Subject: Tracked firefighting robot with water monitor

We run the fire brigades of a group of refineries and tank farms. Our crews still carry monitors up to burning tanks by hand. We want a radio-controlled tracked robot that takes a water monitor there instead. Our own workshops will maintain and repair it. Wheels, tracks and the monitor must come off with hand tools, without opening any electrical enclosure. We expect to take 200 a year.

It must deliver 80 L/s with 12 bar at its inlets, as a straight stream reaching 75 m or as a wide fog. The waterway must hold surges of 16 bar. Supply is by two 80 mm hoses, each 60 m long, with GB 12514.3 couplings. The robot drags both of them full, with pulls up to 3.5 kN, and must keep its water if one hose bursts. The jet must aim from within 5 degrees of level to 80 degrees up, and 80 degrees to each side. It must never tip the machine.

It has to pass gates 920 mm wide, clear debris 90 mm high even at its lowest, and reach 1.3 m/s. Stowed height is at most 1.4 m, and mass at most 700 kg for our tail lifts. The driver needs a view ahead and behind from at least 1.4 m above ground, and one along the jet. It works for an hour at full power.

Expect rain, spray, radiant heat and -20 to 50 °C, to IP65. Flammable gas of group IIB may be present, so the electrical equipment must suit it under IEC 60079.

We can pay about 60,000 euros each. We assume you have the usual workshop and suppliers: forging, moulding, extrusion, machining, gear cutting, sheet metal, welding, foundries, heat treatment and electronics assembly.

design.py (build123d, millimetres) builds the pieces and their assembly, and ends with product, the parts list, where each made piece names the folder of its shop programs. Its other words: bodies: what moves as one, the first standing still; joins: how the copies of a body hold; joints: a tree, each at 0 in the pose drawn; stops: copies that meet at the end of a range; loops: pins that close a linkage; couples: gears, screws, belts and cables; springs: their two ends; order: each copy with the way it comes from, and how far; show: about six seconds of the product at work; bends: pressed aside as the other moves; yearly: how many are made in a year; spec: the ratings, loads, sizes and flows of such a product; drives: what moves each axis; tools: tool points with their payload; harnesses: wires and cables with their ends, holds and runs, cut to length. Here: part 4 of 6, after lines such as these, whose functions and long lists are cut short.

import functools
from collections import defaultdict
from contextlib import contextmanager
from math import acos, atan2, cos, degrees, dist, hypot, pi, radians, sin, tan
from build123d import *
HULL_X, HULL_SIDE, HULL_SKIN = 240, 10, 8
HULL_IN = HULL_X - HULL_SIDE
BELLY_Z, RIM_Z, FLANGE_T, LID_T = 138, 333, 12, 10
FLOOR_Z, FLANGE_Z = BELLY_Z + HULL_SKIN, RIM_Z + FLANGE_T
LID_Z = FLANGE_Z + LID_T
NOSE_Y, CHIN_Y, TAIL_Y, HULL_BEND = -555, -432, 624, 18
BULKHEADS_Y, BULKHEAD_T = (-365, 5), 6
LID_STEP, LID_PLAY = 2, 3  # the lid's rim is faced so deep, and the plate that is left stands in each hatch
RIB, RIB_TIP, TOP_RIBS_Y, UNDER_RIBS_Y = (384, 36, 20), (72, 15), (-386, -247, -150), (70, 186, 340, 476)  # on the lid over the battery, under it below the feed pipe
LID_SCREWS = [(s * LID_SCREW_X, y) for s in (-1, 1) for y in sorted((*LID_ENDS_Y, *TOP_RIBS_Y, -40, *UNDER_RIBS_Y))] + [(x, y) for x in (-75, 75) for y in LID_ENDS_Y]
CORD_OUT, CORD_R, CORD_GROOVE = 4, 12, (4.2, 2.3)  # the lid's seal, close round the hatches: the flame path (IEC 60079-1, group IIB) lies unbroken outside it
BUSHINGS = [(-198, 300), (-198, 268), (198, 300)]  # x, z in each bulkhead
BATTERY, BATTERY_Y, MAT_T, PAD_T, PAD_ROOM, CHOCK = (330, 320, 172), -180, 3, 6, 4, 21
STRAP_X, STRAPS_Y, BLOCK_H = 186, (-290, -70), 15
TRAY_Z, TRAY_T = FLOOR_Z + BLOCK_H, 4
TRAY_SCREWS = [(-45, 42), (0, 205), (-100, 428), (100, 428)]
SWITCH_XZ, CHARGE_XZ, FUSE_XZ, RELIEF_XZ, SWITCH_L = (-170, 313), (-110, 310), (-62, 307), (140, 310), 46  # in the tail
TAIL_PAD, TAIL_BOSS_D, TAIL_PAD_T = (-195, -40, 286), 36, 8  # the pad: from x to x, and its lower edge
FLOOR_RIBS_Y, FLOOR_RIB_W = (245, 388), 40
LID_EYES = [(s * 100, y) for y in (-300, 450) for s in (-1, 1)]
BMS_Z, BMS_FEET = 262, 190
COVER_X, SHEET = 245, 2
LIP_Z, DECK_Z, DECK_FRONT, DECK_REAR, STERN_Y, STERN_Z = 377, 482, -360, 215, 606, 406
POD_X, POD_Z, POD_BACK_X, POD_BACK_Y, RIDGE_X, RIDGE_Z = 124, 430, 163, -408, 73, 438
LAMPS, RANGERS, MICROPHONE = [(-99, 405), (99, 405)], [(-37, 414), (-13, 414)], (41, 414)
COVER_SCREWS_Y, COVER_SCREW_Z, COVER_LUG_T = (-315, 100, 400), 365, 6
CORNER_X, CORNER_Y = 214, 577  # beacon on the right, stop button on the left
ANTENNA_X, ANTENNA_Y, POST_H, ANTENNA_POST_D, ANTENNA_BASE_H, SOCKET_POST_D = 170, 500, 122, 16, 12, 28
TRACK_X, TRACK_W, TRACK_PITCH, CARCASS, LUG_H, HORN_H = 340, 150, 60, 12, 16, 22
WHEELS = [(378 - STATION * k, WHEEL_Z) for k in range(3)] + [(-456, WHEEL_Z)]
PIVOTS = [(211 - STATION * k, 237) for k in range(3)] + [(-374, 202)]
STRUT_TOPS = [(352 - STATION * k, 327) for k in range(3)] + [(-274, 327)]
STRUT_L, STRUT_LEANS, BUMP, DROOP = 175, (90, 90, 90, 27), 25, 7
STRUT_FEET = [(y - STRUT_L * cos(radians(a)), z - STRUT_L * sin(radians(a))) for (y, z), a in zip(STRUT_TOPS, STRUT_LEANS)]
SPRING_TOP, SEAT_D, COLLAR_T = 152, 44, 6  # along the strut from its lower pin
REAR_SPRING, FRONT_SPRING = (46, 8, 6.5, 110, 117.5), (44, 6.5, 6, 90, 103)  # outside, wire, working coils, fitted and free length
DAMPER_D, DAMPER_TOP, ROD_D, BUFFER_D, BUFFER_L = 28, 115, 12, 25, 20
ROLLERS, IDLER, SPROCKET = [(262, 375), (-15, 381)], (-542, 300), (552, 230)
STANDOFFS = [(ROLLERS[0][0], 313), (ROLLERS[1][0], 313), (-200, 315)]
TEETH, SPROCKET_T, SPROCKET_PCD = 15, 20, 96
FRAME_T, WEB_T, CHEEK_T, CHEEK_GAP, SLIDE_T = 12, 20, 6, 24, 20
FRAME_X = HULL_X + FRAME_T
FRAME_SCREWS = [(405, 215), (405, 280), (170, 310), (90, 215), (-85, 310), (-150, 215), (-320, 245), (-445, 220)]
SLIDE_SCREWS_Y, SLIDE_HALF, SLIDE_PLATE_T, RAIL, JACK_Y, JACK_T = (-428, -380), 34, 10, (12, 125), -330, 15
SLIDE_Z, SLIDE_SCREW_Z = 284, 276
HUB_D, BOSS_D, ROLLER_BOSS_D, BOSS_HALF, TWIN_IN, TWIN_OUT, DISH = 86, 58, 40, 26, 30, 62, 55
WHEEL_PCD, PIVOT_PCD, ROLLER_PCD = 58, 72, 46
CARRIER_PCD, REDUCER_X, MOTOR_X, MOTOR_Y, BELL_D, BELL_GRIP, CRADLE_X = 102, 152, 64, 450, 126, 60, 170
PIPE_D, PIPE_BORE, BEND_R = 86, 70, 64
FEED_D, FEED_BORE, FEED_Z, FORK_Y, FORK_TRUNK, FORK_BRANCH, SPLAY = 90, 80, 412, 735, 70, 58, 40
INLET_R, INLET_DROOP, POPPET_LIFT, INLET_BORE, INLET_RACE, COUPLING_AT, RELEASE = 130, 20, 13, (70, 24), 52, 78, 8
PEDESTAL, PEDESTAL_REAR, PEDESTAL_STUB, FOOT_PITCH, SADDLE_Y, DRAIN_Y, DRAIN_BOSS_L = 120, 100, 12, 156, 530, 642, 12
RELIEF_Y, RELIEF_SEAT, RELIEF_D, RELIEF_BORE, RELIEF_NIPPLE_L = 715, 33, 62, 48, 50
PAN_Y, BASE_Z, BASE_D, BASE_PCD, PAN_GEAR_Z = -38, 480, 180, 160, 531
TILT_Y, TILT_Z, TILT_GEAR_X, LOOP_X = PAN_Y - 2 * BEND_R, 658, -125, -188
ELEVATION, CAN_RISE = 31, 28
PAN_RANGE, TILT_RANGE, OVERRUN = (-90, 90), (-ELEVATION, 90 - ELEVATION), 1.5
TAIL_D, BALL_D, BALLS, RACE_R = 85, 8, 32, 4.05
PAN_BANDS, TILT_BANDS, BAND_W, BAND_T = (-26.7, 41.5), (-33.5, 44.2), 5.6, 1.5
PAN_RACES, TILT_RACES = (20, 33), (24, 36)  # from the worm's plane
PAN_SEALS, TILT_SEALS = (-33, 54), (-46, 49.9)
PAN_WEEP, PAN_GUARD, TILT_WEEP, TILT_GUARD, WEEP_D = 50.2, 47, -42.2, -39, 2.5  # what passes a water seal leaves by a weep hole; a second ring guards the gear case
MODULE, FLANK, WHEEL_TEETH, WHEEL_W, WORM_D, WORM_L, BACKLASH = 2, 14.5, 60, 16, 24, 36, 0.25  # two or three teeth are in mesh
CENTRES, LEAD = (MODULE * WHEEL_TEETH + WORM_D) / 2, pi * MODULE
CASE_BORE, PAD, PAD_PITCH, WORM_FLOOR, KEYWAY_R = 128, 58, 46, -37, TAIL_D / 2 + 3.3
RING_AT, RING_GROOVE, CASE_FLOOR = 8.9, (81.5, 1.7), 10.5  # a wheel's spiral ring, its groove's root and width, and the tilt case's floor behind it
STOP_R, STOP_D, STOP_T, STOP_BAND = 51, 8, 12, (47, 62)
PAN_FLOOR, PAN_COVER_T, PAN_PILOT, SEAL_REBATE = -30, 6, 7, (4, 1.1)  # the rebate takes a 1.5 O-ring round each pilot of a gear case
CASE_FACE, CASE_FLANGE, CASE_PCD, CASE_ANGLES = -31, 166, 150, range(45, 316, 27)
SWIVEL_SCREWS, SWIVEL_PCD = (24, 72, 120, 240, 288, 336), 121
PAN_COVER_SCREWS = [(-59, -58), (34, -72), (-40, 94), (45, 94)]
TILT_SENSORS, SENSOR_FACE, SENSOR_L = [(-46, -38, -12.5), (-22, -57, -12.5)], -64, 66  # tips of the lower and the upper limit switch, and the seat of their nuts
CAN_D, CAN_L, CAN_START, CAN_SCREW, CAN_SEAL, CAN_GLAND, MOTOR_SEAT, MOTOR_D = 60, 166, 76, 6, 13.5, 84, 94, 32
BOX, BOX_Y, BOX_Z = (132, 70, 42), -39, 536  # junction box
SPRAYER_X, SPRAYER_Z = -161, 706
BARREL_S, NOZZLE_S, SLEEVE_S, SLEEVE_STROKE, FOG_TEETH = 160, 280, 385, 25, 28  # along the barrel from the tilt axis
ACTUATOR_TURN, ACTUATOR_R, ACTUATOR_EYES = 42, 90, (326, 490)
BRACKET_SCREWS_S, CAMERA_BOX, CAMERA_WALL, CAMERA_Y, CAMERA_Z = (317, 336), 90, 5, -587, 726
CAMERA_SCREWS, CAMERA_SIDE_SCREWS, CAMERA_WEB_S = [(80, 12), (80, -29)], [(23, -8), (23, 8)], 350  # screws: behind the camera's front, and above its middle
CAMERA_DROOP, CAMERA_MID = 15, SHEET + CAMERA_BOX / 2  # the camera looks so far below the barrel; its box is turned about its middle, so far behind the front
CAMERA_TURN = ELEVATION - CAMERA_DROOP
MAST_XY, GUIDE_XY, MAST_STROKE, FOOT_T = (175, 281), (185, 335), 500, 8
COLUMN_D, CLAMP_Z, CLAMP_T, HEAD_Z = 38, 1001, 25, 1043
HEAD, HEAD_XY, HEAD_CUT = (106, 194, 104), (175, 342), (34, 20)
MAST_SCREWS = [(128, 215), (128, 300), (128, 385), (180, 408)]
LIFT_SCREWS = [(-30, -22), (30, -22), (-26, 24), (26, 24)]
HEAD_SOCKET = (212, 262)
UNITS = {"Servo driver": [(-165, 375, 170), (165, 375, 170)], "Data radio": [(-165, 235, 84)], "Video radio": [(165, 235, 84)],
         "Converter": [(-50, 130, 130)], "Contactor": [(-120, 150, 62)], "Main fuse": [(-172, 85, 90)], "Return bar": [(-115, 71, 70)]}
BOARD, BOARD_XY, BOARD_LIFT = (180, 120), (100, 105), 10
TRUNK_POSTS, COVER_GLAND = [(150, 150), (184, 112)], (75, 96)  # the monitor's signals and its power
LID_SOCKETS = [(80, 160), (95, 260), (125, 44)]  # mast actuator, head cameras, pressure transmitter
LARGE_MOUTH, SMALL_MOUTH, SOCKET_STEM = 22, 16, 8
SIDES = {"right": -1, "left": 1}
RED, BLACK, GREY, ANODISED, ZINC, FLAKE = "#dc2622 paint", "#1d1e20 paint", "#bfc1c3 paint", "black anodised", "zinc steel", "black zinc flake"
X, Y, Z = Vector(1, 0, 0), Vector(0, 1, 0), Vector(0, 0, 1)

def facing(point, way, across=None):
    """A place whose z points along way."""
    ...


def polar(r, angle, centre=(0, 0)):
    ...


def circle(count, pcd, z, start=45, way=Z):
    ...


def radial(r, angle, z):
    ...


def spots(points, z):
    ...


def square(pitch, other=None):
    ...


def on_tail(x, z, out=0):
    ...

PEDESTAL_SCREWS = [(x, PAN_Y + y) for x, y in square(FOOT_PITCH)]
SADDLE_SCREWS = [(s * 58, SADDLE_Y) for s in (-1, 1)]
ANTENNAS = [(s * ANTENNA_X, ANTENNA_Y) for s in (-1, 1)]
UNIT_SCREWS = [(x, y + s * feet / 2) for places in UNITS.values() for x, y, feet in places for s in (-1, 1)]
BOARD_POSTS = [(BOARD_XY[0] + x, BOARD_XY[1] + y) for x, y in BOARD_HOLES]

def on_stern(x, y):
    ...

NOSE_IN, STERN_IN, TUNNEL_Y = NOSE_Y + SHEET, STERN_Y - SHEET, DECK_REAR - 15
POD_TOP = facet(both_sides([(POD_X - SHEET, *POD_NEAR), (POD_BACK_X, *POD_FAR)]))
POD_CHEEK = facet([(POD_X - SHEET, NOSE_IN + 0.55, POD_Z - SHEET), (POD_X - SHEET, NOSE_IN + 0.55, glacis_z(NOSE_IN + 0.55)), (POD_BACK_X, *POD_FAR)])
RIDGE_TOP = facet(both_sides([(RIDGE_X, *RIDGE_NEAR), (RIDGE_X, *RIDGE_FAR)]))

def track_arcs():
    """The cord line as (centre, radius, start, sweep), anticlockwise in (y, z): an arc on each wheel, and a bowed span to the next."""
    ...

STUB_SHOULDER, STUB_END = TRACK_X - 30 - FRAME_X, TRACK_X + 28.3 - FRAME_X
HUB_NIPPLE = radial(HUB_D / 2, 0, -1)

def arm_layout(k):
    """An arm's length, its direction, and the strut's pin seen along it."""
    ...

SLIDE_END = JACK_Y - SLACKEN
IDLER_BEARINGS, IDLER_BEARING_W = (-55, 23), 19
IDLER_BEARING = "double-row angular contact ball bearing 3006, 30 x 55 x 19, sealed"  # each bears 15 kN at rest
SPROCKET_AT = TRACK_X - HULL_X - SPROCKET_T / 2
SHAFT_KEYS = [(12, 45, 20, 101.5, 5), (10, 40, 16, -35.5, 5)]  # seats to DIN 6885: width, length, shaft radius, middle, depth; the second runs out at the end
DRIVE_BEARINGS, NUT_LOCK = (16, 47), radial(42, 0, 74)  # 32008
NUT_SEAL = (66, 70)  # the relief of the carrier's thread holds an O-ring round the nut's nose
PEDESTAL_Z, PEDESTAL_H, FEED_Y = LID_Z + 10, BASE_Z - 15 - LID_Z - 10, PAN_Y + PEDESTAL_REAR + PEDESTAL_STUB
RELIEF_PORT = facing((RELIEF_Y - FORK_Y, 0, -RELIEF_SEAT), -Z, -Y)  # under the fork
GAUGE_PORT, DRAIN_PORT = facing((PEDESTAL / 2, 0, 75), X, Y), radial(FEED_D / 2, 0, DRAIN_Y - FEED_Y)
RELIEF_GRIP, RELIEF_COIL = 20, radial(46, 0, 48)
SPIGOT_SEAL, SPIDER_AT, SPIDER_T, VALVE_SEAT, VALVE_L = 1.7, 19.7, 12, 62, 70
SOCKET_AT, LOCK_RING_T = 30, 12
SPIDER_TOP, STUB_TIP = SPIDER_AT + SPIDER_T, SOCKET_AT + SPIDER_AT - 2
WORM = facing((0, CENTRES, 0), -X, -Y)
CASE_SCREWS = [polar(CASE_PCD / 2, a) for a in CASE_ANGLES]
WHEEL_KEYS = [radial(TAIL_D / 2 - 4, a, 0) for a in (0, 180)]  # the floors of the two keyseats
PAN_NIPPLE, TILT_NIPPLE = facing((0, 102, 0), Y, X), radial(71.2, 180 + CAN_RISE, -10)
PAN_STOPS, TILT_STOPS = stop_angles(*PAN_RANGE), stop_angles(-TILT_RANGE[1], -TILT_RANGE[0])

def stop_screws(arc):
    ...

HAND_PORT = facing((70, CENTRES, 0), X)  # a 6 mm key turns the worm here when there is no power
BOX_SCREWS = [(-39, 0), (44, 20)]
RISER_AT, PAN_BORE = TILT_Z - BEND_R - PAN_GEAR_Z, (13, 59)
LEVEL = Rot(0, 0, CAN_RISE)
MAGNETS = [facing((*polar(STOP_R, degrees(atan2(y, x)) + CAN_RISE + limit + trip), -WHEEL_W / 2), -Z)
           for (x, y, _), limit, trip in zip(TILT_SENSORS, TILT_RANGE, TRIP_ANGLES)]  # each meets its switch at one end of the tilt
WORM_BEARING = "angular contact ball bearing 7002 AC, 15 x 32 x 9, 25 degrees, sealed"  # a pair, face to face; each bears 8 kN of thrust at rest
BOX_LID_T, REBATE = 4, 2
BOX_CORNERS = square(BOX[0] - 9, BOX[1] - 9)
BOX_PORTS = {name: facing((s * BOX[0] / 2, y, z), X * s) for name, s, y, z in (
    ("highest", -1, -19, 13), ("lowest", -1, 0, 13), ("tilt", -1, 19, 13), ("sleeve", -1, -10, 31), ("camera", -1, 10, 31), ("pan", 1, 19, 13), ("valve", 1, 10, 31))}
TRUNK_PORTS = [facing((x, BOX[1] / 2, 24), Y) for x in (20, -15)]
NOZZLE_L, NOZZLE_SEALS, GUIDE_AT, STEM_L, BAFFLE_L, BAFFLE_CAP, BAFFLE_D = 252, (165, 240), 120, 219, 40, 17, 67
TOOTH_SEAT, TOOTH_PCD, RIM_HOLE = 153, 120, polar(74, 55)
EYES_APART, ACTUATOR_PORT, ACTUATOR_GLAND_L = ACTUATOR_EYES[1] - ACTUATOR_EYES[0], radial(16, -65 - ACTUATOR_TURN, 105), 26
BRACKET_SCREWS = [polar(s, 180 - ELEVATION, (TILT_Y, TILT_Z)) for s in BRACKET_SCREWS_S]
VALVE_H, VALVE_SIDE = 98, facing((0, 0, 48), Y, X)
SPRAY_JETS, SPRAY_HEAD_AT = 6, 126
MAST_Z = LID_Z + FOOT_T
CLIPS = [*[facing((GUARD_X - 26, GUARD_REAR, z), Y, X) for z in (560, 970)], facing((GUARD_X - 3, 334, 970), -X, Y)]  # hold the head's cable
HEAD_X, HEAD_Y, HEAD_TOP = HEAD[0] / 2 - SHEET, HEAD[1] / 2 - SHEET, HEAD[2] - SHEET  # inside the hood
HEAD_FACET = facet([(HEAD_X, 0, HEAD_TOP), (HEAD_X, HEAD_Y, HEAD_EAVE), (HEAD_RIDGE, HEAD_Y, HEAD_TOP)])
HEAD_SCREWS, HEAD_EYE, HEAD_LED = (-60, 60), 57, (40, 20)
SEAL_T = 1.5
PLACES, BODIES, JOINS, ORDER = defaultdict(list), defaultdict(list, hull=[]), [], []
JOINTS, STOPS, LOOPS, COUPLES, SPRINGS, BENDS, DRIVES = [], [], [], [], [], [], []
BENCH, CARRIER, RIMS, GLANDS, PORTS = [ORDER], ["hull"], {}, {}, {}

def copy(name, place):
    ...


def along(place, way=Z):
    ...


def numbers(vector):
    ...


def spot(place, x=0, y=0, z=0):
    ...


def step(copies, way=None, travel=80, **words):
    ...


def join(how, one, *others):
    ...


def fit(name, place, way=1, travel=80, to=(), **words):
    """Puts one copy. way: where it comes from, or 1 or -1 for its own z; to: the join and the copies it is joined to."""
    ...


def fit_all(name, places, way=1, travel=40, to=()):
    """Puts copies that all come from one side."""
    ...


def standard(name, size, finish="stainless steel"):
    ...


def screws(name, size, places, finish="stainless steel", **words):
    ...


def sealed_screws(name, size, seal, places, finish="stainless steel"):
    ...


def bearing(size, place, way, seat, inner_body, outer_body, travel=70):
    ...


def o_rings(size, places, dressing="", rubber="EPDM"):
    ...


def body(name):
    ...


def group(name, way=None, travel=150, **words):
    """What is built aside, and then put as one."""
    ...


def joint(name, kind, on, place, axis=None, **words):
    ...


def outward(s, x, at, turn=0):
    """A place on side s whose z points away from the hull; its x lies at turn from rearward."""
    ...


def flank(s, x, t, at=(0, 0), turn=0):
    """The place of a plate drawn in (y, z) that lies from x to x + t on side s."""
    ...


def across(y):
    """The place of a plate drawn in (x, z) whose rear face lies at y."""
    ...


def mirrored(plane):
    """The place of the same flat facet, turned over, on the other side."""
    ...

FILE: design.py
def fit_hull():
    bottom = fit("Hull bottom", Location(), None)
    fit_all("Floor block", spots([(s * STRAP_X, y) for y in STRAPS_Y for s in (-1, 1)] + TRAY_SCREWS, FLOOR_Z), to=("weld", bottom))
    fit("Tow eye", flank(1, -FLANGE_T / 2, FLANGE_T, (TAIL_Y, 205)), Y, to=("weld", bottom))
    fit("Tail pad", across(TAIL_Y + TAIL_PAD_T), Y, to=("weld", bottom))
    fit("Tail boss", on_tail(*RELIEF_XZ), Y, to=("weld", bottom))
    fit_all("Battery chock", [Pos(0, y + s * (BULKHEAD_T + CHOCK) / 2, FLOOR_Z) for y, s in zip(BULKHEADS_Y, (1, -1))], to=("weld", bottom))
    for name, x in (("Drive cradle", CRADLE_X), ("Reducer rest", MOTOR_X - 30)):
        fit_all(name, [flank(s, x, HULL_SIDE, SPROCKET) for s in (-1, 1)], Z, to=("weld", bottom))
    sides = [fit("Hull side", flank(s, HULL_IN, HULL_SIDE), X * s, to=("weld", bottom)) for s in (-1, 1)]
    fit_all("Floor rib", [outward(1, -HULL_IN, (y, FLOOR_Z + BLOCK_H / 2)) for y in FLOOR_RIBS_Y], Z, 200, ("weld", bottom, *sides))
    for s, plate in zip((-1, 1), sides):
        fit_all("Thread cap", [facing((s * HULL_IN, *at), X * -s) for at in FRAME_SCREWS], travel=15, to=("weld", plate))
    walls = fit_all("Bulkhead", [across(y + BULKHEAD_T / 2) for y in BULKHEADS_Y], Z, 200, ("weld", bottom, *sides))
    with group("hull flange", Z):
        flange = fit("Hull flange", Pos(0, 0, RIM_Z), None, to=("weld", bottom, *sides, *walls))
        fit_all("Thread cap", [facing((*at, RIM_Z), -Z) for at in LID_SCREWS], to=("weld", flange))
    fit_all("Tie mount", [facing((-HULL_IN, y, z), X, Y) for y, z in ((250, 300), (440, 305))], to=("glue", sides[0]))
    for y in BULKHEADS_Y:
        fit_all("Bulkhead grommet", [facing((x, y + BULKHEAD_T / 2, z), Y) for x, z in BUSHINGS])


def fit_tail_fittings():
    for name, (x, z) in (("Main switch", SWITCH_XZ), ("Charging socket", CHARGE_XZ), ("Converter fuse", FUSE_XZ)):
        seat = facing((x, TAIL_Y - HULL_SKIN, z), Y, X)
        with group(f"{name.lower()} with seal", path=[[0, -110, 0], [5, 0, 0], [0, 0, 100]]):
            fit(name, seat, None)
            o_rings("25x2", [seat * Pos(0, 0, -0.75)])
        fit("Panel nut", on_tail(x, z, TAIL_PAD_T))
    PORTS["relief"] = fit("Small socket", on_tail(*RELIEF_XZ, TAIL_PAD_T))


SPROCKET_TURN = track_arcs()[0][2]


def motor_place(s):
    return facing((s * MOTOR_X, MOTOR_Y, SPROCKET[1]), Y, -X)


def fit_drive(side, s):
    name, out = f"{side} sprocket", X * s
    wall, shaft = outward(s, HULL_X, SPROCKET), outward(s, HULL_X, SPROCKET, SPROCKET_TURN)
    face = outward(s, REDUCER_X, SPROCKET)
    with group(f"{side} reducer", path=[[-s * 9, 0, 0], [0, 0, 8], [0, -240, 0], [-s * 51, 0, 0], [0, 0, 200]]):
        parts = [copy("Reducer", face)]
        with body(name):
            parts.append(copy("Reducer output", outward(s, REDUCER_X, SPROCKET, SPROCKET_TURN)))
        with body(f"{side} rotor"):
            parts.append(copy("Reducer input", motor_place(s)))
        step(parts)
        with body(name):
            fit("Shaft coupling", outward(s, REDUCER_X + 5.6, SPROCKET, SPROCKET_TURN))
        fit("Bell housing", face)
        screws("Bell screw", "ISO4762 M6x70", [face * c for c in circle(2, CARRIER_PCD, BELL_GRIP, 0)])
    with group(f"{side} carrier", out):
        carrier = fit("Bearing carrier", wall, None)
        fit("Flame sleeve", wall, -1, to=("press", carrier))
        fit("Taper bearing cup", wall * Pos(0, 0, DRIVE_BEARINGS[0]), to=("press", carrier))
        with group(f"{side} shaft", out), body(name):
            spindle = fit("Drive shaft", shaft, None)
            for z, way in zip(DRIVE_BEARINGS, (-1, 1)):
                fit("Taper bearing cone", shaft * Pos(0, 0, z), way, 100, ("press", spindle))
            for key_name, (_, _, r, z, depth) in zip(("Sprocket key", "Coupling key"), SHAFT_KEYS):
                fit(key_name, shaft * radial(r - depth, 0, z))
        fit("Taper bearing cup", wall * Pos(0, 0, DRIVE_BEARINGS[1]), travel=100, to=("press", carrier))
        o_rings("67x3", [wall * Pos(0, 0, sum(NUT_SEAL) / 2)], rubber="NBR")
        nut = fit("Bearing nut", wall)
        screws("Nut lock screw", "ISO4026 M6x6", [wall * NUT_LOCK])
        fit("Shaft seal", wall * Pos(0, 0, 75), to=("press", nut))
        o_rings("118x3", [wall * Pos(0, 0, 1.15)])
    sealed_screws("Carrier screw", "ISO4762 M10x120", "Small bonded seal", [wall * c for c in circle(4, CARRIER_PCD, 14)], FLAKE)
    joint(name, "hinge", "hull", wall, X)
    joint(f"{side} rotor", "hinge", "hull", motor_place(s))
    COUPLES.append({"follows": f"{side} rotor", "drive": name, "ratio": 30 * s, "between": [parts[2], parts[1]], "unit": True})


def fit_sprocket(side, s):
    name, out, shaft = f"{side} sprocket", X * s, outward(s, HULL_X, SPROCKET, SPROCKET_TURN)
    with body(name):
        with group(f"{side} sprocket and hub", out):
            fit("Sprocket hub", shaft, None)
            fit("Sprocket", shaft * Pos(0, 0, SPROCKET_AT), -1)
            screws("Sprocket screw", "ISO4017 M10x30", [shaft * c for c in circle(6, SPROCKET_PCD, SPROCKET_AT + SPROCKET_T + 10, 0)], FLAKE)
        o_rings("50x2", [shaft * Pos(0, 0, 127.25)])
        fit("Hub cone", shaft * Pos(0, 0, 128))
        sealed_screws("Hub screw", "ISO4017 M12x40", "Large bonded seal", [shaft * Pos(0, 0, 148)], FLAKE)


def fit_motor(side, s):
    place = motor_place(s)
    stator = copy("Drive motor", place)
    with body(f"{side} rotor"):
        rotor = copy("Drive rotor", place)
    step([stator, rotor], path=[[0, -45, 0], [0, 0, 200]])
    screws("Motor screw", "ISO4762 M8x25", [place * facing((x, y, -12), -Z) for x, y in square(92)], "blackened steel", path=[[0, -232, 0], [0, 0, 200]])
    DRIVES.append({"joint": f"{side} sprocket", "by": [stator, rotor], "rated": 155, "peak": 360, "speed": 600, "brake": True})


def fit_axle(name, on, seat, axle_name, size, inner, place):
    """A live axle on two bearings in a boss."""
    first = bearing(size, place * Rot(180, 0, 0) * Pos(0, 0, inner), 1, seat, name, on, 30)
    with body(name):
        shaft = fit(axle_name, place, travel=100, to=("press", first))
    join("press", bearing(size, place * Pos(0, 0, inner), 1, seat, name, on), shaft)
    joint(name, "hinge", on, place, X)


def fit_road_wheel(name, place):
    with body(name):
        RIMS[name] = fit("Road wheel", place, travel=40)
        fit(standard("Wheel nut, thread lock", "ISO4035 M16x1.5", ZINC), place * Pos(0, 0, 50), travel=20)
        fit("Wheel cap", place * Pos(0, 0, DISH), travel=20)
        screws("Wheel cap screw", "ISO10642 M5x20", [place * c for c in circle(4, WHEEL_PCD, DISH + 11)], FLAKE)


def fit_return_roller(name, place):
    with body(name):
        RIMS[name] = fit("Return roller", place, travel=32)
        fit(standard("Roller nut, thread lock", "ISO4035 M12x1.5", ZINC), place * Pos(0, 0, 46), travel=20)
        fit("Roller cap", place * Pos(0, 0, 52), travel=20)
        screws("Roller cap screw", "ISO10642 M4x16", [place * c for c in circle(4, ROLLER_PCD, 60)], FLAKE)


def arm_swing(k, stroke):
    """The angle through which arm k turns while its strut shortens by stroke."""
    top, foot = (Vector(p) - Vector(PIVOTS[k]) for p in (STRUT_TOPS[k], STRUT_FEET[k]))
    opening = lambda strut: degrees(acos((top.length ** 2 + foot.length ** 2 - strut ** 2) / (2 * top.length * foot.length)))
    return round((opening(STRUT_L) - opening(STRUT_L - stroke)) * (1 if foot.cross(top).Z > 0 else -1), 2)


def fit_station(side, s, k, stub):
    arm, wheel, strut, slide = (f"{side} {word} {k + 1}" for word in ("arm", "wheel", "strut", "strut barrel"))
    hub, centre = outward(s, TRACK_X, PIVOTS[k]), outward(s, TRACK_X, WHEELS[k])
    joint(arm, "hinge", "hull", hub, X, range=sorted([arm_swing(k, BUMP), arm_swing(k, -DROOP)]))
    greased = outward(s, TRACK_X, PIVOTS[k], 315 if k == 3 else 225)  # the nipple points down, between the wheels
    fit("Pivot seal", hub * Pos(0, 0, -28), to=("press", stub))
    with group(f"{arm} with wheels", X * s, 170), body(arm):
        web = fit("Leading arm" if k == 3 else "Trailing arm", flank(s, TRACK_X - WEB_T / 2, WEB_T, PIVOTS[k], arm_layout(k)[1]), None)
        eye = fit("Arm hub", greased, to=("weld", web))
        end = fit("Wheel boss", centre, to=("weld", web))
        for place in (hub * Pos(0, 0, 26), hub * facing((0, 0, -28), -Z)):
            fit("Arm bush", place, to=("press", eye))
        fit("Grease nipple", greased * HUB_NIPPLE, travel=10)
        fit_axle(wheel, arm, end, "Wheel axle", "6204", 12, centre)
        fit_road_wheel(wheel, centre * Rot(180, 0, 0))
    fit("Thrust washer", outward(s, FRAME_X + STUB_END, PIVOTS[k]))
    screws("Pivot screw", "ISO4017 M10x20", [outward(s, FRAME_X + STUB_END + 4, PIVOTS[k])], ZINC)
    with body(arm):
        fit("Pivot cap", hub * Pos(0, 0, 38))
        screws("Pivot cap screw", "ISO10642 M5x16", [hub * c for c in circle(4, PIVOT_PCD, 46)], FLAKE)
    up = Vector(0, *polar(1, STRUT_LEANS[k]))
    foot = facing((s * TRACK_X, *STRUT_FEET[k]), up, X.cross(up))
    spring_name, sizes = ("Front strut spring", FRONT_SPRING) if k == 3 else ("Strut spring", REAR_SPRING)
    seat = SPRING_TOP - sizes[3]
    with group(f"{strut} with spring", path=[numbers(STRUT_WAYS[k]), [s * 120, 0, 0]]):
        with body(strut):
            rod = copy("Strut rod", foot)
        with body(slide):
            barrel = copy("Strut barrel", foot)
            step([barrel, rod])
            fit("Spring collar", foot * Pos(0, 0, seat), travel=130)
        with body(strut):
            buffer = fit("Bump stop", foot * Pos(0, 0, SPRING_TOP - BUFFER_L), to=("glue", rod))
            spring = fit(spring_name, foot * Pos(0, 0, seat), travel=130)
            fit("Strut eye", foot)
    for carrier, at in (("hull", STRUT_TOPS[k]), (slide, STRUT_FEET[k])):
        with body(carrier):
            head = outward(s, TRACK_X + 18.1, at, 180 + 60 * (carrier == slide))
            fit("Strut pin", head, travel=45)
            fit(standard("Strut pin clip", "DIN6799 8"), head * Pos(0, 0, -37.5), -along(head, X), 14)
    fit_road_wheel(wheel, centre)
    joint(strut, "hinge", "hull", outward(s, TRACK_X, STRUT_TOPS[k]), X)
    joint(slide, "slide", strut, foot, range=[-DROOP, BUMP])
    LOOPS.append({"between": [slide, arm], "at": spot(foot), "axis": [1, 0, 0]})
    STOPS.extend({"joint": arm, "at": arm_swing(k, stroke), "between": [other, barrel]} for stroke, other in ((BUMP, buffer), (-DROOP, rod)))
    BENDS.append([buffer, barrel])
    SPRINGS.append({"copy": spring, "from": [slide, spot(foot, z=seat)], "to": [strut, spot(foot, z=SPRING_TOP)]})


STRUT_WAYS = [Vector(0, 31, 0)] * 3 + [Vector(0, -30, 55)]


def fit_running_gear(side, s):
    out, bosses = X * s, []
    with group(f"{side} track frame", out):
        frame = fit("Track frame", flank(s, HULL_X, FRAME_T), None)
        stubs = fit_all("Pivot stub", [outward(s, FRAME_X, at) for at in PIVOTS], to=("weld", frame))
        fit("Jack block", facing((s * (FRAME_X + 10), JACK_Y, SLIDE_Z), Y, X), out, to=("weld", frame))
        fit_all("Slide rail", [facing((s * (FRAME_X + RAIL[0] / 2), SLIDE_END, SLIDE_Z + k * (SLIDE_HALF + RAIL[0] / 2 + 0.2)), -Y, X) for k in (-1, 1)], out, to=("weld", frame))
        for k, cheek in enumerate(("Rear cheek", "Middle cheek", "Front cheek")):
            bar = fit("Standoff", outward(s, FRAME_X, STANDOFFS[k]), to=("weld", frame))
            cheeks = [fit(cheek, flank(s, x, CHEEK_T, STANDOFFS[k]), out, to=("weld", bar)) for x in (TRACK_X - CHEEK_GAP / 2 - CHEEK_T, TRACK_X + CHEEK_GAP / 2)]
            if k < 2:
                bosses.append(fit("Roller boss", outward(s, TRACK_X, ROLLERS[k]), Z, to=("weld", *cheeks)))
        for k, seat in enumerate(bosses):
            roller, centre = f"{side} roller {k + 1}", outward(s, TRACK_X, ROLLERS[k])
            fit_axle(roller, "hull", seat, "Roller axle", "6002", 17, centre)
            for place in (centre * Rot(180, 0, 0), centre):
                fit_return_roller(roller, place)
    screws("Frame screw", "ISO4017 M10x25", [outward(s, FRAME_X, at) for at in FRAME_SCREWS], FLAKE)
    idler, centre = f"{side} idler", outward(s, TRACK_X, IDLER)
    with group(f"{idler} slide", out):
        slide = fit("Idler slide", flank(s, FRAME_X, SLIDE_T, IDLER), None)
        spindle = fit("Idler axle", centre, to=("weld", slide))
    fit("Slide plate", outward(s, FRAME_X + SLIDE_T, (SLIDE_SCREWS_Y[0], SLIDE_SCREW_Z)))
    screws("Slide screw", "ISO4017 M12x40", [outward(s, FRAME_X + SLIDE_T + SLIDE_PLATE_T, (y, SLIDE_SCREW_Z)) for y in SLIDE_SCREWS_Y], FLAKE)
    for k in (2, 1, 0, 3):
        fit_station(side, s, k, stubs[k])
    with group(f"{idler} wheels", out):
        with body(idler):
            hub = fit("Idler hub", centre, None)
            for place in (centre, centre * Rot(180, 0, 0)):
                RIMS[idler] = fit("Idler wheel", place)
            screws("Idler screw", "ISO4762 M5x35", [centre * c for c in circle(4, PIVOT_PCD, -DISH, way=-Z)], FLAKE)
        join("press", spindle, bearing(IDLER_BEARING, centre * Pos(0, 0, IDLER_BEARINGS[0]), -1, hub, "hull", idler))
        fit("Idler spacer", centre, travel=110)
        join("press", spindle, bearing(IDLER_BEARING, centre * Pos(0, 0, IDLER_BEARINGS[1]), 1, hub, "hull", idler))
    fit(standard("Idler nut, thread lock", "ISO4035 M24x1.5", ZINC), centre * Pos(0, 0, IDLER_BEARINGS[1] + IDLER_BEARING_W))
    with body(idler):
        fit("Pivot cap", centre * Pos(0, 0, DISH))
        screws("Idler cap screw", "ISO10642 M5x45", [centre * c for c in circle(4, PIVOT_PCD, DISH + 8)], FLAKE)
    with group(f"{side} jack screw", Y, 50):
        fit(standard("Jack screw", "ISO4017 M10x60"), facing((s * (FRAME_X + 10), SLIDE_END + 60, SLIDE_Z), Y, Z), None)
        fit(standard("Jack lock nut", "ISO4035 M10"), facing((s * (FRAME_X + 10), JACK_Y + JACK_T, SLIDE_Z), Y, Z), -1)
    joint(idler, "hinge", "hull", centre, X)
    fit_sprocket(side, s)
    track = fit("Track", outward(1, s * TRACK_X, (0, 0)), None, in_place="wound")  # it is endless, and levered on with the idler slid back and the outer wheels off
    COUPLES.extend({"follows": name, "drive": f"{side} sprocket", "between": [rim, track.replace("Track", "Sprocket")], "belt": track} for name, rim in RIMS.items() if name.startswith(side))


TRAY_TOP = TRAY_Z + TRAY_T
BATTERY_AT = Pos(0, BATTERY_Y, FLOOR_Z + MAT_T)
BMS_AT = across(BULKHEADS_Y[0] - BULKHEAD_T / 2) * Pos(0, BMS_Z)
BOARD_AT = Pos(*BOARD_XY, TRAY_TOP + BOARD_LIFT)


def fit_electrics():
    fit("Electronics tray", Pos(0, 0, TRAY_Z), travel=220)
    screws("Floor screw", "ISO4762 M8x16", spots(TRAY_SCREWS, TRAY_TOP))
    for side in SIDES.items():  # over the bare tray, where a straight driver reaches their screws
        fit_motor(*side)
    for name, places in UNITS.items():
        fit_all(name, [Pos(x, y, TRAY_TOP) for x, y, _ in places], travel=220)
    screws("Unit screw", "ISO4762 M4x8", spots(UNIT_SCREWS, TRAY_TOP + 4))
    fit_all("Board spacer", spots(BOARD_POSTS, TRAY_TOP))
    fit("Control board", BOARD_AT, travel=220)
    screws("Board screw", "ISO4762 M3x6", spots(BOARD_POSTS, TRAY_TOP + BOARD_LIFT + 1.6))


def fit_battery_and_lid():
    fit("Battery manager", BMS_AT, None, path=[[0, -25, 0], [0, 0, 140]])
    screws("Manager screw", "ISO4762 M5x10", [BMS_AT * Pos(s * BMS_FEET / 2, 0, 4) for s in (-1, 1)], path=[[0, -50, 0], [0, 0, 120]])
    fit("Battery mat", Pos(0, BATTERY_Y, FLOOR_Z), travel=220, to=("glue", "Hull bottom-1"))
    fit("Battery", BATTERY_AT, travel=220)
    for k, y in enumerate(STRAPS_Y, 1):
        with group(f"strap {k}", Z, 220):
            strap = fit("Battery strap", Pos(0, y, TRAY_Z), None)
            fit("Strap pad", Pos(0, y, FLOOR_Z + MAT_T + BATTERY[2] + PAD_ROOM - PAD_T), -1, 200, ("glue", strap))
    screws("Floor screw", "ISO4762 M8x16", [Pos(s * STRAP_X, y, TRAY_Z + SHEET) for y in STRAPS_Y for s in (-1, 1)])
    with group("lid", Z, 250):  # it stands on four props at this height while its eight leads are plugged into board and radios
        lid = fit("Lid", Pos(0, 0, FLANGE_Z), None)
        fit_all("Cover lug", [flank(s, COVER_X - SHEET - COVER_LUG_T - 0.05, COVER_LUG_T, (y, COVER_SCREW_Z)) for s in (-1, 1) for y in COVER_SCREWS_Y], Z, to=("weld", lid))
        fit_all("Thread cap", [facing((*at, FLANGE_Z - LID_STEP), -Z) for at in PEDESTAL_SCREWS + MAST_SCREWS + SADDLE_SCREWS + LID_EYES], to=("weld", lid))
        fit_all("Antenna post", spots(ANTENNAS, LID_Z), to=("weld", lid))
        fit_all("Socket post", spots(TRUNK_POSTS, LID_Z), to=("weld", lid))
        fit_all("Lid rib", [across(y + RIB[2] / 2) * Pos(0, LID_Z) for y in TOP_RIBS_Y], Z, to=("weld", lid))
        fit_all("Lid rib", [across(y + RIB[2] / 2) * Pos(0, FLANGE_Z - LID_STEP) * Rot(0, 0, 180) for y in UNDER_RIBS_Y], -Z, to=("weld", lid))
        fit("Lid seal", Pos(0, 0, FLANGE_Z + CORD_GROOVE[1] / 2), -1)
        fit_all("Lifting eye", spots(LID_EYES, LID_Z))
        fit_all("Antenna base", spots(ANTENNAS, LID_Z + POST_H - ANTENNA_BASE_H))
        PORTS["signals"], PORTS["power"] = fit_all("Large socket", spots(TRUNK_POSTS, LID_Z + POST_H))
        PORTS["mast"], PORTS["cameras"], PORTS["pressure"] = fit_all("Small socket", spots(LID_SOCKETS, LID_Z))
        GLANDS["cover"] = fit("Large gland", Pos(*COVER_GLAND, LID_Z))
    screws("Lid screw", "ISO4017 M10x25", spots(LID_SCREWS, LID_Z), FLAKE)  # class 10.9, tightened to 50 N m


FORK = facing((0, FORK_Y, FEED_Z), Z, Y)


def fit_feed():
    feed = facing((0, FEED_Y, FEED_Z), Y, -Z)
    with group("feed pipe", Z):
        stand = fit("Pedestal", Pos(0, PAN_Y, PEDESTAL_Z), None)
        tube = fit("Feed pipe", feed, to=("weld", stand))
        fit("Pedestal foot", Pos(0, PAN_Y, LID_Z), -1, to=("weld", stand))  # along the front and both sides
        fit("Drain boss", feed * DRAIN_PORT, to=("weld", tube))
        fit("Pedestal flange", Pos(0, PAN_Y, BASE_Z), to=("weld", stand))
        fit("Pipe saddle", across(SADDLE_Y + 10) * Pos(0, LID_Z), -Z, to=("weld", tube))
        fork = fit("Inlet fork", FORK, Y, to=("weld", tube))
        for s in (1, -1):
            fit("Pipe stub", branch(s), to=("weld", fork))
        nipple = fit("Relief nipple", FORK * RELIEF_PORT, to=("weld", fork))
        fit("Relief valve", FORK * RELIEF_PORT * Pos(0, 0, RELIEF_NIPPLE_L - RELIEF_GRIP), to=("glue", nipple))  # anaerobic pipe sealant seals the parallel thread, and holds the coil toward its socket
        fit("Drain valve", feed * DRAIN_PORT * Pos(0, 0, DRAIN_BOSS_L))
        fit("Pressure transmitter", Pos(0, PAN_Y, PEDESTAL_Z) * GAUGE_PORT)
    screws("Pedestal screw", "ISO4762 M10x20", spots(PEDESTAL_SCREWS, PEDESTAL_Z))
    screws("Saddle screw", "ISO4762 M8x25", spots(SADDLE_SCREWS, LID_Z + 16))


def branch(s):
    """The end of a branch of the fork; its x points down."""
    return FORK * facing((*polar(FORK_BRANCH, s * SPLAY), 0), (*polar(1, s * SPLAY), 0), -Z)


def inlet_end(s):
    return branch(-s) * Pos(INLET_R, 0, SOCKET_AT + VALVE_L) * Rot(0, INLET_DROOP, 0) * Pos(-INLET_R, 0, 0) * Rot(0, 0, 90 + s * 55)


def fit_inlet(side, s):
    valve, end = branch(-s) * Pos(0, 0, SOCKET_AT), inlet_end(s)
    nose = end * Pos(0, 0, COUPLING_AT)
    fit("Lock ring", valve)
    o_rings("77x3", [valve * Pos(0, 0, SPIGOT_SEAL)])
    with group(f"{side} inlet", along(valve), 60):
        case = fit("Check valve body", valve, None)
        bend = fit("Inlet bend", valve * facing((0, 0, VALVE_L), Y, Z), along(valve), to=("weld", case))
        fit("Inlet swivel", end, to=("weld", bend))
        with body(f"{side} check valve"):
            poppet = fit("Check poppet", valve * Pos(0, 0, VALVE_SEAT), -1)
        spider = fit("Spider", valve * Pos(0, 0, SPIDER_AT), -1, to=("glue", case))  # retaining compound; the stub's tip shuts it in
        with group(f"{side} inlet tail", along(end)), body(f"{side} hose swivel"):
            fit("Inlet tail", end, None)
            o_rings("80x3", [end * Pos(0, 0, 34)])
        fill_race(end, INLET_RACE, 90)
        fit("Inlet race plug", end * radial(53, 90, INLET_RACE))
    with body(f"{side} push ring"):
        release = copy("Push ring", nose)
    with body(f"{side} hose swivel"):
        o_rings("77x3", [nose * Pos(0, 0, SPIGOT_SEAL)])
        coupling = copy("Hose coupling", nose)
    step([coupling, release], along(nose))
    joint(f"{side} check valve", "slide", "hull", valve, -along(valve), range=[0, POPPET_LIFT], holds_by="load")
    STOPS.extend({"joint": f"{side} check valve", "at": at, "between": [poppet, other]} for at, other in ((0, case), (POPPET_LIFT, spider)))
    joint(f"{side} hose swivel", "hinge", "hull", end * Pos(0, 0, 45))
    joint(f"{side} push ring", "slide", f"{side} hose swivel", nose * Pos(0, 0, 47), range=[0, RELEASE], holds_by="hand")
    STOPS.extend({"joint": f"{side} push ring", "at": at, "between": [release, coupling]} for at in (0, RELEASE))


def fit_camera(place, travel=50):
    """A camera behind the plate whose inner face is at place."""
    with group(f"camera {len(PLACES['Camera body']) + 1}", -along(place), travel):
        case = fit("Camera body", place, None)
        fit("Camera module", place * Pos(0, 0, -32), to=("glue", case))  # potted
        fit("Camera window", place * Pos(0, 0, 11), to=("glue", case))  # cemented
    fit("Camera bezel", place * Pos(0, 0, SHEET))


MAST, HEAD_AT = Pos(*MAST_XY, MAST_Z), Pos(*HEAD_XY, HEAD_Z)
HEAD_ENDS = [HEAD_AT * Rot(0, 0, a) * across(-HEAD_Y) for a in (0, 180)]


def fit_mast_column():
    with group("mast foot", Z):
        foot = fit("Mast foot", Pos(0, 0, LID_Z), None)
        fit("Guide tube", Pos(*GUIDE_XY, MAST_Z), to=("weld", foot))
        fit("Mast guard", Location(), X, to=("weld", foot))
        fit_all("Cable clamp", CLIPS, Z, 500)
        for clip in CLIPS:
            screws("Clamp screw", "ISO4762 M3x8", [clip * Pos(0, 0, 5)])
    screws("Floor screw", "ISO4762 M8x16", spots(MAST_SCREWS, MAST_Z))
    with body("mast"):
        rod = copy("Lift rod", MAST)
    step([copy("Lift column", MAST), copy("Lift motor", MAST), rod], Z, 700)
    screws("Lift screw", "ISO4762 M6x16", [MAST * s for s in spots(LIFT_SCREWS, 9)])
    joint("mast", "slide", "hull", MAST, range=[0, MAST_STROKE])
    DRIVES.append({"joint": "mast", "by": ["Lift column-1", rod], "rated": 400, "peak": 500, "speed": 20, "brake": True})  # no brake, the screw locks itself


def fit_mast_head():
    fit("Mast clamp", Pos(*MAST_XY, CLAMP_Z))
    screws("Mast clamp screw", "ISO4026 M6x10", [facing((GUIDE_XY[0] - 25, GUIDE_XY[1], CLAMP_Z + 6), -X)])
    fit("Guide bush", Pos(*GUIDE_XY, CLAMP_Z + CLAMP_T))
    screws("Mast clamp screw", "ISO4026 M6x10", [facing((GUIDE_XY[0] - 19.75, GUIDE_XY[1], CLAMP_Z + CLAMP_T - 6.5), -X)], path=[[-20, 0, 0]])
    with body("mast"):
        with group("head base", Z, MAST_STROKE + 120):
            base = fit("Head base", HEAD_AT, None)
            fit("Head seal", HEAD_AT * Pos(0, 0, 10), to=("glue", base))
            fit("Guide rod", Pos(*GUIDE_XY, HEAD_Z), -1)
            screws("Head screw", "ISO4017 M8x20", [Pos(*GUIDE_XY, HEAD_Z + 10)])
            PORTS["head"] = fit("Small socket", facing((*HEAD_SOCKET, HEAD_Z), -Z))
            fit("Head plug", facing((*HEAD_SOCKET, HEAD_Z - SMALL_MOUTH), -Z))
        screws("Head screw", "ISO4017 M8x20", [Pos(*MAST_XY, HEAD_Z + 10)])
        with group("head hood", Z):
            roof = fit("Head roof", HEAD_AT * Pos(0, 0, HEAD_TOP), None)
            ends = [fit("Head end", place, to=("weld", roof)) for place in HEAD_ENDS]
            for s in (-1, 1):
                fit("Head side", HEAD_AT * flank(s, HEAD_X, SHEET), X * s, to=("weld", *ends))
            for a in (0, 180):
                fit_all("Head facet", [HEAD_AT * Rot(0, 0, a) * place for place in (HEAD_FACET[0].location, mirrored(HEAD_FACET[0]))], Z, to=("weld", roof))
            for place, end in zip(HEAD_ENDS, ends):
                fit_camera(place * Pos(0, HEAD_EYE), 20)
                fit("Head vent", place * Pos(*HEAD_LED, SHEET), to=("glue", end))
        for s in (-1, 1):
            screws("Hood screw", "ISO7380 M4x8", [HEAD_AT * facing((s * (HEAD_X + SHEET), y, 5), X * s) for y in HEAD_SCREWS], "blackened stainless steel")


NOSE = across(NOSE_IN)

def fit_cover():
    with group("cover", Z, 750):
        deck = fit("Cover deck", Location(), None)
        sides = [fit("Cover side", flank(s, COVER_X - SHEET, SHEET), X * s, to=("weld", deck)) for s in (-1, 1)]
        nose = fit("Cover nose", NOSE, to=("weld", deck, *sides))
        tunnel = fit("Cover tunnel", Pos(0, STERN_IN, DECK_Z), travel=100, to=("weld", deck))
        fit("Cover tail", across(STERN_Y), Y, to=("weld", deck, tunnel, *sides))
        top = fit("Pod top", POD_TOP[0].location, Z, to=("weld", deck, nose))
        for place, s in ((POD_CHEEK[0].location, 1), (mirrored(POD_CHEEK[0]), -1)):
            fit("Pod cheek", place, X * s, to=("weld", deck, top))
        ribs = fit_all("Ridge side", [flank(s, RIDGE_X - SHEET, SHEET) for s in (-1, 1)], Z, to=("weld", top))
        fit("Ridge top", RIDGE_TOP[0].location, Z, to=("weld", deck, *ribs))
        for k, at in enumerate(LAMPS):
            lamp = NOSE * Pos(*at)
            with group(f"lamp {k + 1}", path=[[0, 14, 0], [0, 0, -70]]):
                case = fit("Lamp body", lamp, None)
                fit("Lamp module", lamp * Pos(0, 0, -18), to=("glue", case))  # potted
                fit("Lamp glass", lamp * Pos(0, 0, 7), to=("glue", case))  # cemented
            fit("Lamp bezel", lamp * Pos(0, 0, SHEET))
        fit_all("Range sensor", [NOSE * s for s in spots(RANGERS, SHEET)])
        fit("Microphone", NOSE * Pos(*MICROPHONE, SHEET))
        fit_all("Sensor nut", [NOSE * s for s in spots([*RANGERS, MICROPHONE], -4)], -1)
        for name, s in (("Beacon", -1), ("Stop button", 1)):
            fit(name, on_stern(s * CORNER_X, CORNER_Y))
            fit("Panel nut", on_stern(s * CORNER_X, CORNER_Y) * Pos(0, 0, -SHEET - 5), -1, 30)
        for place in [*[Pos(x, y, DECK_Z) for x, y in ((150, -210), (60, -340), (112, 120))], on_stern(110, 440)]:
            fit("Tie mount", place * facing((0, 0, -SHEET), -Z, Y), to=("glue", deck))
    for s in (-1, 1):
        screws("Cover screw", "ISO7380 M6x10", [outward(s, COVER_X, (y, COVER_SCREW_Z)) for y in COVER_SCREWS_Y])
    data, video = spots(ANTENNAS, LID_Z + POST_H)
    step([copy("Whip antenna", data), copy("Antenna coil", data)], Z)
    step([copy("Video antenna", video)], Z)


PAN = Pos(0, PAN_Y, PAN_GEAR_Z)
TILT = outward(1, TILT_GEAR_X, (TILT_Y, TILT_Z), -CAN_RISE)
BARREL = facing((0, TILT_Y, TILT_Z), (0, *polar(1, 180 - ELEVATION)), X)
BOX_AT = outward(1, 70, (BOX_Y, BOX_Z))
CAMERA_AT = across(CAMERA_Y) * Pos(0, CAMERA_Z, -CAMERA_MID) * Rot(-CAMERA_TURN, 0, 0) * Pos(0, 0, CAMERA_MID)
CANS = {name: WORM * Rot(0, 0, turn) * Pos(0, 0, CAN_START) for name, turn in (("pan", 90), ("tilt", 0))}  # the glands point up and down
ACTUATOR = BARREL * Rot(0, 0, ACTUATOR_TURN) * Pos(ACTUATOR_R, 0, ACTUATOR_EYES[0])
VALVE_AT = Pos(SPRAYER_X, PAN_Y, SPRAYER_Z)
COIL_AT = VALVE_AT * VALVE_SIDE * Pos(0, 0, 66)


def fill_race(axis, z, hole):
    """Feeds a race with balls through its hole, the farthest first."""
    way = along(axis * radial(0, hole, z))
    for k in sorted(range(1 - BALLS // 2, BALLS // 2 + 1), key=abs, reverse=True):
        turn = {"turn": {"at": spot(axis), "axis": numbers(along(axis)), "angle": -360 * k / BALLS}} if k else {}
        fit("Swivel ball", axis * Pos(*polar(TAIL_D / 2, hole + 360 * k / BALLS), z), way, 40, **turn)


def fill_races(axis, races, hole):
    for z in races:
        fill_race(axis, z, hole)
        fit(standard("Race plug, thread lock", "ISO4026 M10x10"), axis * radial(TAIL_D / 2 + RACE_R + 10.1, hole, z), travel=30)


def fit_band(name, axis, z):
    fit(name, axis * Pos(0, 0, z), None, in_place="wound")


def fit_worm_wheel(axis, way, magnets=()):
    for floor in WHEEL_KEYS:
        fit("Wheel key", axis * floor, travel=8)
    with group(f"worm wheel {len(PLACES['Worm wheel']) + 1}", along(axis) * way):
        wheel = fit("Worm wheel", axis, None)
        fit("Stop pin", axis * Pos(0, -STOP_R, WHEEL_W / 2), -1, to=("glue", wheel))  # retaining compound
        for place in magnets:
            fit(standard("Limit magnet", "MAGNET 6x6", "nickel"), axis * place * Pos(0, 0, -6), to=("glue", wheel))
    fit("Spiral ring", axis * Pos(0, 0, RING_AT * way), None, in_place="wound")
    return wheel


def fit_worm_drive(name, axis, housing, far, wheel, lid):
    worm, rotor = axis * WORM, f"{name} worm"
    with body(rotor):
        screw = fit("Worm", worm, travel=110, to=("press", far), lead=LEAD, at=spot(worm))
    join("press", screw, bearing(WORM_BEARING, worm * Pos(0, 0, 28), 1, housing, rotor, "pan"))
    with body("pan"):
        fit("Worm spacer", worm)
        with group(f"{name} motor", along(worm), 50):
            flange = fit("Motor flange", axis * CANS[name] * Pos(0, 0, -CAN_START), None)
            case = copy("Gearmotor", worm * Pos(0, 0, MOTOR_SEAT))
            with body(rotor):
                shaft = copy("Gearmotor shaft", worm * Pos(0, 0, MOTOR_SEAT))
            step([case, shaft], along(worm))
            screws("Gearmotor screw", "ISO10642 M4x45", [worm * c for c in circle(4, 35, PAD - 2.8, 45, -Z)])
            fit("Worm seal", worm * Pos(0, 0, PAD - 2.8), -1, 20, ("press", flange))
            o_rings("48.6x2", [worm * Pos(0, 0, CAN_START + CAN_SEAL)])
            o_rings("46x1.5", [worm * Pos(0, 0, PAD - SEAL_REBATE[1] / 2)])
        screws("Motor flange screw", "ISO4762 M5x16", [worm * s for s in spots(square(PAD_PITCH), PAD + 8)])
        with group(f"{name} can", along(worm), 180):
            place = axis * CANS[name]
            fit("Motor can", place, None)
            o_rings("52x2", [place * Pos(0, 0, CAN_L - 4.75)])
            fit(lid, place * Pos(0, 0, CAN_L - 4) * Rot(0, 0, 90))
        for a in (90, 270):
            screws("Can screw", "ISO7380 M4x10", [place * radial(CAN_D / 2, a, CAN_SCREW)], "blackened stainless steel")
        GLANDS[f"{name} can"] = fit("Small gland", place * radial(CAN_D / 2 - 1.5, 0, CAN_GLAND), travel=12)
    joint(rotor, "hinge", "pan", worm)
    DRIVES.append({"joint": name, "by": [case, shaft], "rated": 120, "peak": 155, "speed": 10, "brake": True})  # 6 N m x 60 x 0.345 at a friction of 0.15, the peak at the bridge's 4.2 A; no brake, the worm locks itself
    COUPLES.append({"follows": rotor, "drive": name, "ratio": WHEEL_TEETH, "between": [screw, wheel]})


def fit_monitor():
    o_rings("84x3", [Pos(0, PAN_Y, BASE_Z - 1.15)])
    fit("Monitor base", PAN)
    screws("Base screw", "ISO4017 M8x20", [Pos(0, PAN_Y) * c for c in circle(8, BASE_PCD, BASE_Z + 8)])
    o_rings("87x3", [PAN * Pos(0, 0, PAN_SEALS[0])])
    fit_band("Neck guide band", PAN, PAN_BANDS[0])
    with group("pan cover", Z), body("pan"):
        fit("Pan cover", PAN * Pos(0, 0, PAN_FLOOR - PAN_COVER_T), None)
        fit("Pan stop", PAN * Pos(0, 0, PAN_FLOOR + PAN_PILOT))
        screws("Pan stop screw", "ISO10642 M6x25", [PAN * facing((*at, PAN_FLOOR - PAN_COVER_T), -Z) for at in stop_screws(PAN_STOPS)])
        o_rings("128x1.5", [PAN * Pos(0, 0, PAN_FLOOR + SEAL_REBATE[1] / 2)])
    pan_wheel = fit_worm_wheel(PAN, 1)
    fit_band("Guide band", PAN, PAN_BANDS[1])
    o_rings("82x2", [PAN * Pos(0, 0, PAN_GUARD)])
    o_rings("80x3", [PAN * Pos(0, 0, PAN_SEALS[1])])
    with body("pan"):
        with group("pan housing", Z):
            housing = fit("Pan housing", PAN, None)
            far = bearing(WORM_BEARING, PAN * WORM * Pos(0, 0, WORM_FLOOR), 1, housing, "pan worm", "pan", 110)
        screws("Pan cover screw", "ISO4762 M6x70", [PAN * s for s in spots(PAN_COVER_SCREWS, 34)])
        o_rings("106x1.5", [PAN * Pos(0, 0, 40 - SEAL_REBATE[1] / 2)])
        with group("waterway loop", Z):
            swivel = fit("Pan swivel", PAN, None)
            riser = fit("Riser", PAN * facing((0, 0, RISER_AT), -Y, Z), Z, to=("weld", swivel))
            fit("Loop", facing((LOOP_X, TILT_Y, TILT_Z), -Z, -X), -X, to=("weld", riser))
            fit("Spray valve", VALVE_AT)  # before the tilt housing, which would stand in the way of its stem
            fit("Tilt stop", TILT * Pos(0, 0, CASE_FACE + 3))
            screws("Tilt stop screw", "ISO7380 M6x20", [TILT * c for c in spots(stop_screws(TILT_STOPS), CASE_FACE + 3 + STOP_T)])
        screws("Swivel flange screw", "ISO4762 M6x20", [PAN * Pos(*polar(SWIVEL_PCD / 2, a), 48) for a in SWIVEL_SCREWS])
        fill_races(PAN, PAN_RACES, 0)
        fit_all("Case plug", [PAN * HAND_PORT, *[PAN * radial(70, 0, z) for z in PAN_RACES]], to=("press", housing))
        fit("Grease nipple", PAN * PAN_NIPPLE)  # both gear cases take polyglycol worm gear grease, which bronze and EPDM bear
        fit_worm_drive("pan", PAN, housing, far, pan_wheel, "Black can lid")
        with group("tilt joint", X, 60):
            housing = fit("Tilt housing", TILT, None)
            far = bearing(WORM_BEARING, TILT * WORM * Pos(0, 0, WORM_FLOOR), 1, housing, "tilt worm", "pan", 110)
            with group("outlet", X), body("tilt"):
                tail = fit("Tilt tail", TILT, None)
                bend = fit("Outlet bend", BARREL * facing((-BEND_R, 0, 0), -Y, X), X, to=("weld", tail))
                fit("Pipe stub", BARREL * Pos(0, 0, BARREL_S - SOCKET_AT), to=("weld", bend))
                fit_band("Guide band", TILT, TILT_BANDS[1])
                o_rings("82x2", [TILT * Pos(0, 0, TILT_SEALS[1])])
            fill_races(TILT, TILT_RACES, 180 + CAN_RISE)
            with body("tilt"):
                fit("Spiral ring", TILT * Pos(0, 0, RING_AT), None, in_place="wound")  # the wheel's inner stop: between two rings it stays in the worm's plane
                tilt_wheel = fit_worm_wheel(TILT, -1, MAGNETS)
                fit_band("Guide band", TILT, TILT_BANDS[0])
                o_rings("82x2", [TILT * Pos(0, 0, TILT_GUARD)])
                o_rings("80x3", [TILT * Pos(0, 0, TILT_SEALS[0])])
            o_rings("128x1.5", [TILT * Pos(0, 0, CASE_FACE + SEAL_REBATE[1] / 2)])
            fit("Grease nipple", TILT * TILT_NIPPLE)
        screws("Tilt flange screw", "ISO4762 M6x16", [TILT * LEVEL * facing((x, y, CASE_FACE - 8), -Z) for x, y in CASE_SCREWS], RED, path=[[-160, 0, 0]])
        fit_worm_drive("tilt", TILT, housing, far, tilt_wheel, "Can lid")
        for k, (x, y, z) in enumerate(TILT_SENSORS, 1):
            seat = TILT * LEVEL * facing((SENSOR_FACE, y, z), -X, Y)
            with group(f"tilt sensor {k}", along(seat), 55):
                fit("Tilt sensor", seat * Pos(0, 0, SENSOR_FACE - x), None)
                fit(standard("Sensor lock nut, thread lock", "ISO4035 M8x1"), seat * Pos(0, 0, SEAL_T), -1)
                fit("Sensor seal", seat, -1)
        fit("Junction box", BOX_AT)
        screws("Box screw", "ISO7380 M5x12", [BOX_AT * s for s in spots(BOX_SCREWS, 4)])
        fit("Terminal block", BOX_AT * Pos(0, 0, 4))
        screws("Terminal screw", "ISO4762 M3x10", [BOX_AT * Pos(s * 15, 0, 11) for s in (-1, 1)])
        GLANDS.update({name: fit("Small gland", BOX_AT * port, travel=12) for name, port in BOX_PORTS.items()})
        GLANDS["trunks"] = fit_all("Large gland", [BOX_AT * port for port in TRUNK_PORTS])
        fit("Junction gasket", BOX_AT * Pos(0, 0, BOX[2] - REBATE))
        fit("Junction lid", BOX_AT * Pos(0, 0, BOX[2]))
        screws("Box lid screw", "ISO7380 M4x10", [BOX_AT * s for s in spots(BOX_CORNERS, BOX[2] + BOX_LID_T)])
        fit("Spray valve coil", COIL_AT)
        fit(standard("Coil nut", "ISO4035 M8"), COIL_AT * Pos(0, 0, 46))
        fit("Sprayer body", VALVE_AT * Pos(0, 0, VALVE_H))
        fit("Sprayer head", VALVE_AT * Pos(0, 0, VALVE_H + SPRAY_HEAD_AT))
    joint("pan", "hinge", "hull", PAN * Pos(0, 0, sum(PAN_RACES) / 2), range=PAN_RANGE)
    joint("tilt", "hinge", "pan", TILT * Pos(0, 0, sum(TILT_RACES) / 2), -X, range=TILT_RANGE)


def fit_nozzle():
    nozzle, sleeve_at, muzzle = BARREL * Pos(0, 0, NOZZLE_S), BARREL * Pos(0, 0, SLEEVE_S), along(BARREL)
    stem_end = SPIDER_TOP + STEM_L
    with body("tilt"):
        fit("Lock ring", BARREL * Pos(0, 0, BARREL_S) * Rot(0, 0, 30))
        o_rings("77x3", [BARREL * Pos(0, 0, BARREL_S + SPIGOT_SEAL)])
        barrel = fit("Barrel", BARREL * Pos(0, 0, BARREL_S))
        fit("Barrel clip", BARREL * Pos(0, 0, BARREL_S + 2), travel=160, to=("clamp", barrel))
        o_rings("77x3", [nozzle * Pos(0, 0, SPIGOT_SEAL)])
        with group("nozzle", muzzle):
            case = fit("Nozzle body", nozzle, None)
            with group("stem", -muzzle, 300):
                fit("Baffle stem", nozzle * Pos(0, 0, SPIDER_TOP), None)
                fit("Spider", nozzle * Pos(0, 0, SPIDER_AT), -1)
                screws("Stem screw", "ISO4762 M10x25", [nozzle * facing((0, 0, SPIDER_AT), -Z)])
            o_rings("79.5x3", [nozzle * Pos(0, 0, z) for z in NOZZLE_SEALS], ", silicone greased")  # the sleeve then takes 230 N
        with body("sleeve"):
            fit("Pattern sleeve", sleeve_at, travel=200)
            fit("Fog tooth ring", sleeve_at * Pos(0, 0, TOOTH_SEAT))
            screws("Tooth ring screw", "ISO4762 M3x12", [sleeve_at * c for c in circle(4, TOOTH_PCD, TOOTH_SEAT + 8, 0)])
            guide, = screws("Sleeve guide screw", "ISO4026 M8x12", [nozzle * radial(51.5, 0, GUIDE_AT)])
        fit("Baffle", nozzle * Pos(0, 0, stem_end))
        fit("Baffle cap", nozzle * Pos(0, 0, stem_end + BAFFLE_L))
        screws("Baffle screw", "ISO4017 M10x70", [nozzle * Pos(0, 0, stem_end + BAFFLE_L + BAFFLE_CAP)])
        eyes = [ACTUATOR * radial(6, 0, z) for z in (0, EYES_APART)]
        fit("Long actuator post", eyes[0] * Pos(0, 0, 43 - ACTUATOR_R))
        with body("sleeve"):
            fit("Short actuator post", eyes[1] * Pos(0, 0, 60 - ACTUATOR_R))
            rod = copy("Sleeve actuator rod", ACTUATOR)
        step([copy("Sleeve actuator", ACTUATOR), copy("Actuator gland", ACTUATOR * ACTUATOR_PORT), rod], along(eyes[0]))
        screws("Rear eye screw", "ISO4762 M6x55", eyes[:1])
        with body("sleeve"):
            screws("Front eye screw", "ISO4762 M6x40", eyes[1:])
        with group("nozzle camera", -along(BARREL, Y)):
            box = fit("Camera box", CAMERA_AT, None)
            front = fit("Camera front", CAMERA_AT * Pos(0, 0, -SHEET), to=("weld", box))
            fit("Camera visor", CAMERA_AT, to=("weld", front))
            fit("Camera web", BARREL * Pos(0, 0, CAMERA_WEB_S), Z, to=("weld", box))
            fit_camera(CAMERA_AT * Pos(0, 0, -SHEET), 120)
            back = CAMERA_AT * facing((0, 0, -SHEET - CAMERA_BOX), -Z, X)
            fit("Camera back", back)
            screws("Camera back screw", "ISO4762 M4x65", [back * c for c in circle(2, 56, 4, 90)])
            GLANDS["camera back"] = fit("Small gland", back * Pos(0, 0, 4))
            for s in (-1, 1):
                fit("Camera bracket", flank(s, CAMERA_BOX / 2, 3, (CAMERA_Y, CAMERA_Z)), X * s)
                screws("Bracket screw", "ISO7380 M5x8", [CAMERA_AT * facing((s * (CAMERA_BOX / 2 + 3), z, -y), X * s) for y, z in CAMERA_SCREWS])
                screws("Camera side screw", "ISO7380 M3x6", [CAMERA_AT * facing((s * CAMERA_BOX / 2, z, -y), X * s) for y, z in CAMERA_SIDE_SCREWS])
            fit("Tie mount", outward(1, CAMERA_BOX / 2 + 3, (CAMERA_Y + 97, CAMERA_Z + 30), -15), to=("glue", "Camera bracket-2"))
        for s in (-1, 1):
            screws("Bracket screw", "ISO7380 M5x8", [outward(s, CAMERA_BOX / 2 + 3, at) for at in BRACKET_SCREWS])
    joint("sleeve", "slide", "tilt", sleeve_at, range=[0, SLEEVE_STROKE])
    STOPS.extend({"joint": "sleeve", "at": at, "between": [guide, case]} for at in (0, SLEEVE_STROKE))
    DRIVES.append({"joint": "sleeve", "by": ["Sleeve actuator-1", rod], "rated": 600, "peak": 600, "speed": 6, "brake": True})  # no brake, the screw locks itself


fit_hull()
for side in SIDES.items():
    fit_drive(*side)
fit_tail_fittings()
fit_electrics()
fit_battery_and_lid()
fit_feed()
fit_mast_column()
fit_cover()
for work in (fit_running_gear, fit_inlet):
    for side in SIDES.items():
        work(*side)
fit_mast_head()
fit_monitor()
fit_nozzle()


# ---------------------------------------------------------------- wiring
# 48 V, 90 A: battery > main fuse > main switch with its breaker > contactor > both servo drivers > return bar > battery manager > battery (Power harnesses).
# Each driver holds its draw to 42 A: the peak torque, 98 A in the phases, is there up to a third of the top speed. The charging lead is fused at both ends.
# 24 V, 12 A (10.8 with everything at work): main switch > 15 A fuse in the tail > converter > J1.
# 12 V, 3 A (2.4 drawn) and 5 V, 3 A: regulators on the control board, with a self-resetting fuse for each branch and each sensor's supply that leaves the hull.
# Drive motors, with their brakes and encoders: servo drivers (Phases, Feedback), which take orders over CAN from J7 and J8.
# Pan, tilt and sleeve motors and the spray valve: bridges and a switch at J2 > Monitor power > junction box > each one's own cable.
# Their encoders, the tilt sensors, the sleeve's potentiometer and the nozzle camera: junction box > Monitor signals > J3, clock and data line has a twisted pair of its own.
# Mast actuator and its encoder: bridge at J4. Head cameras: J5. Lamps, beacon, range sensors, microphone and stop button: J6. Pressure transmitter: J13. Relief valve: J14.
# All that stands on the lid is plugged in outside the hull. Under the lid each lead lies in a loop, which lets the lid rise 250.
# The stop button feeds the contactor's coil (J9), the drivers' enable, the relay in the four bridges' supply and the relief valve's coil:
# pressed, it cuts all six drives, lets the brakes close and drops the water to 7 bar.
HARNESSES = []
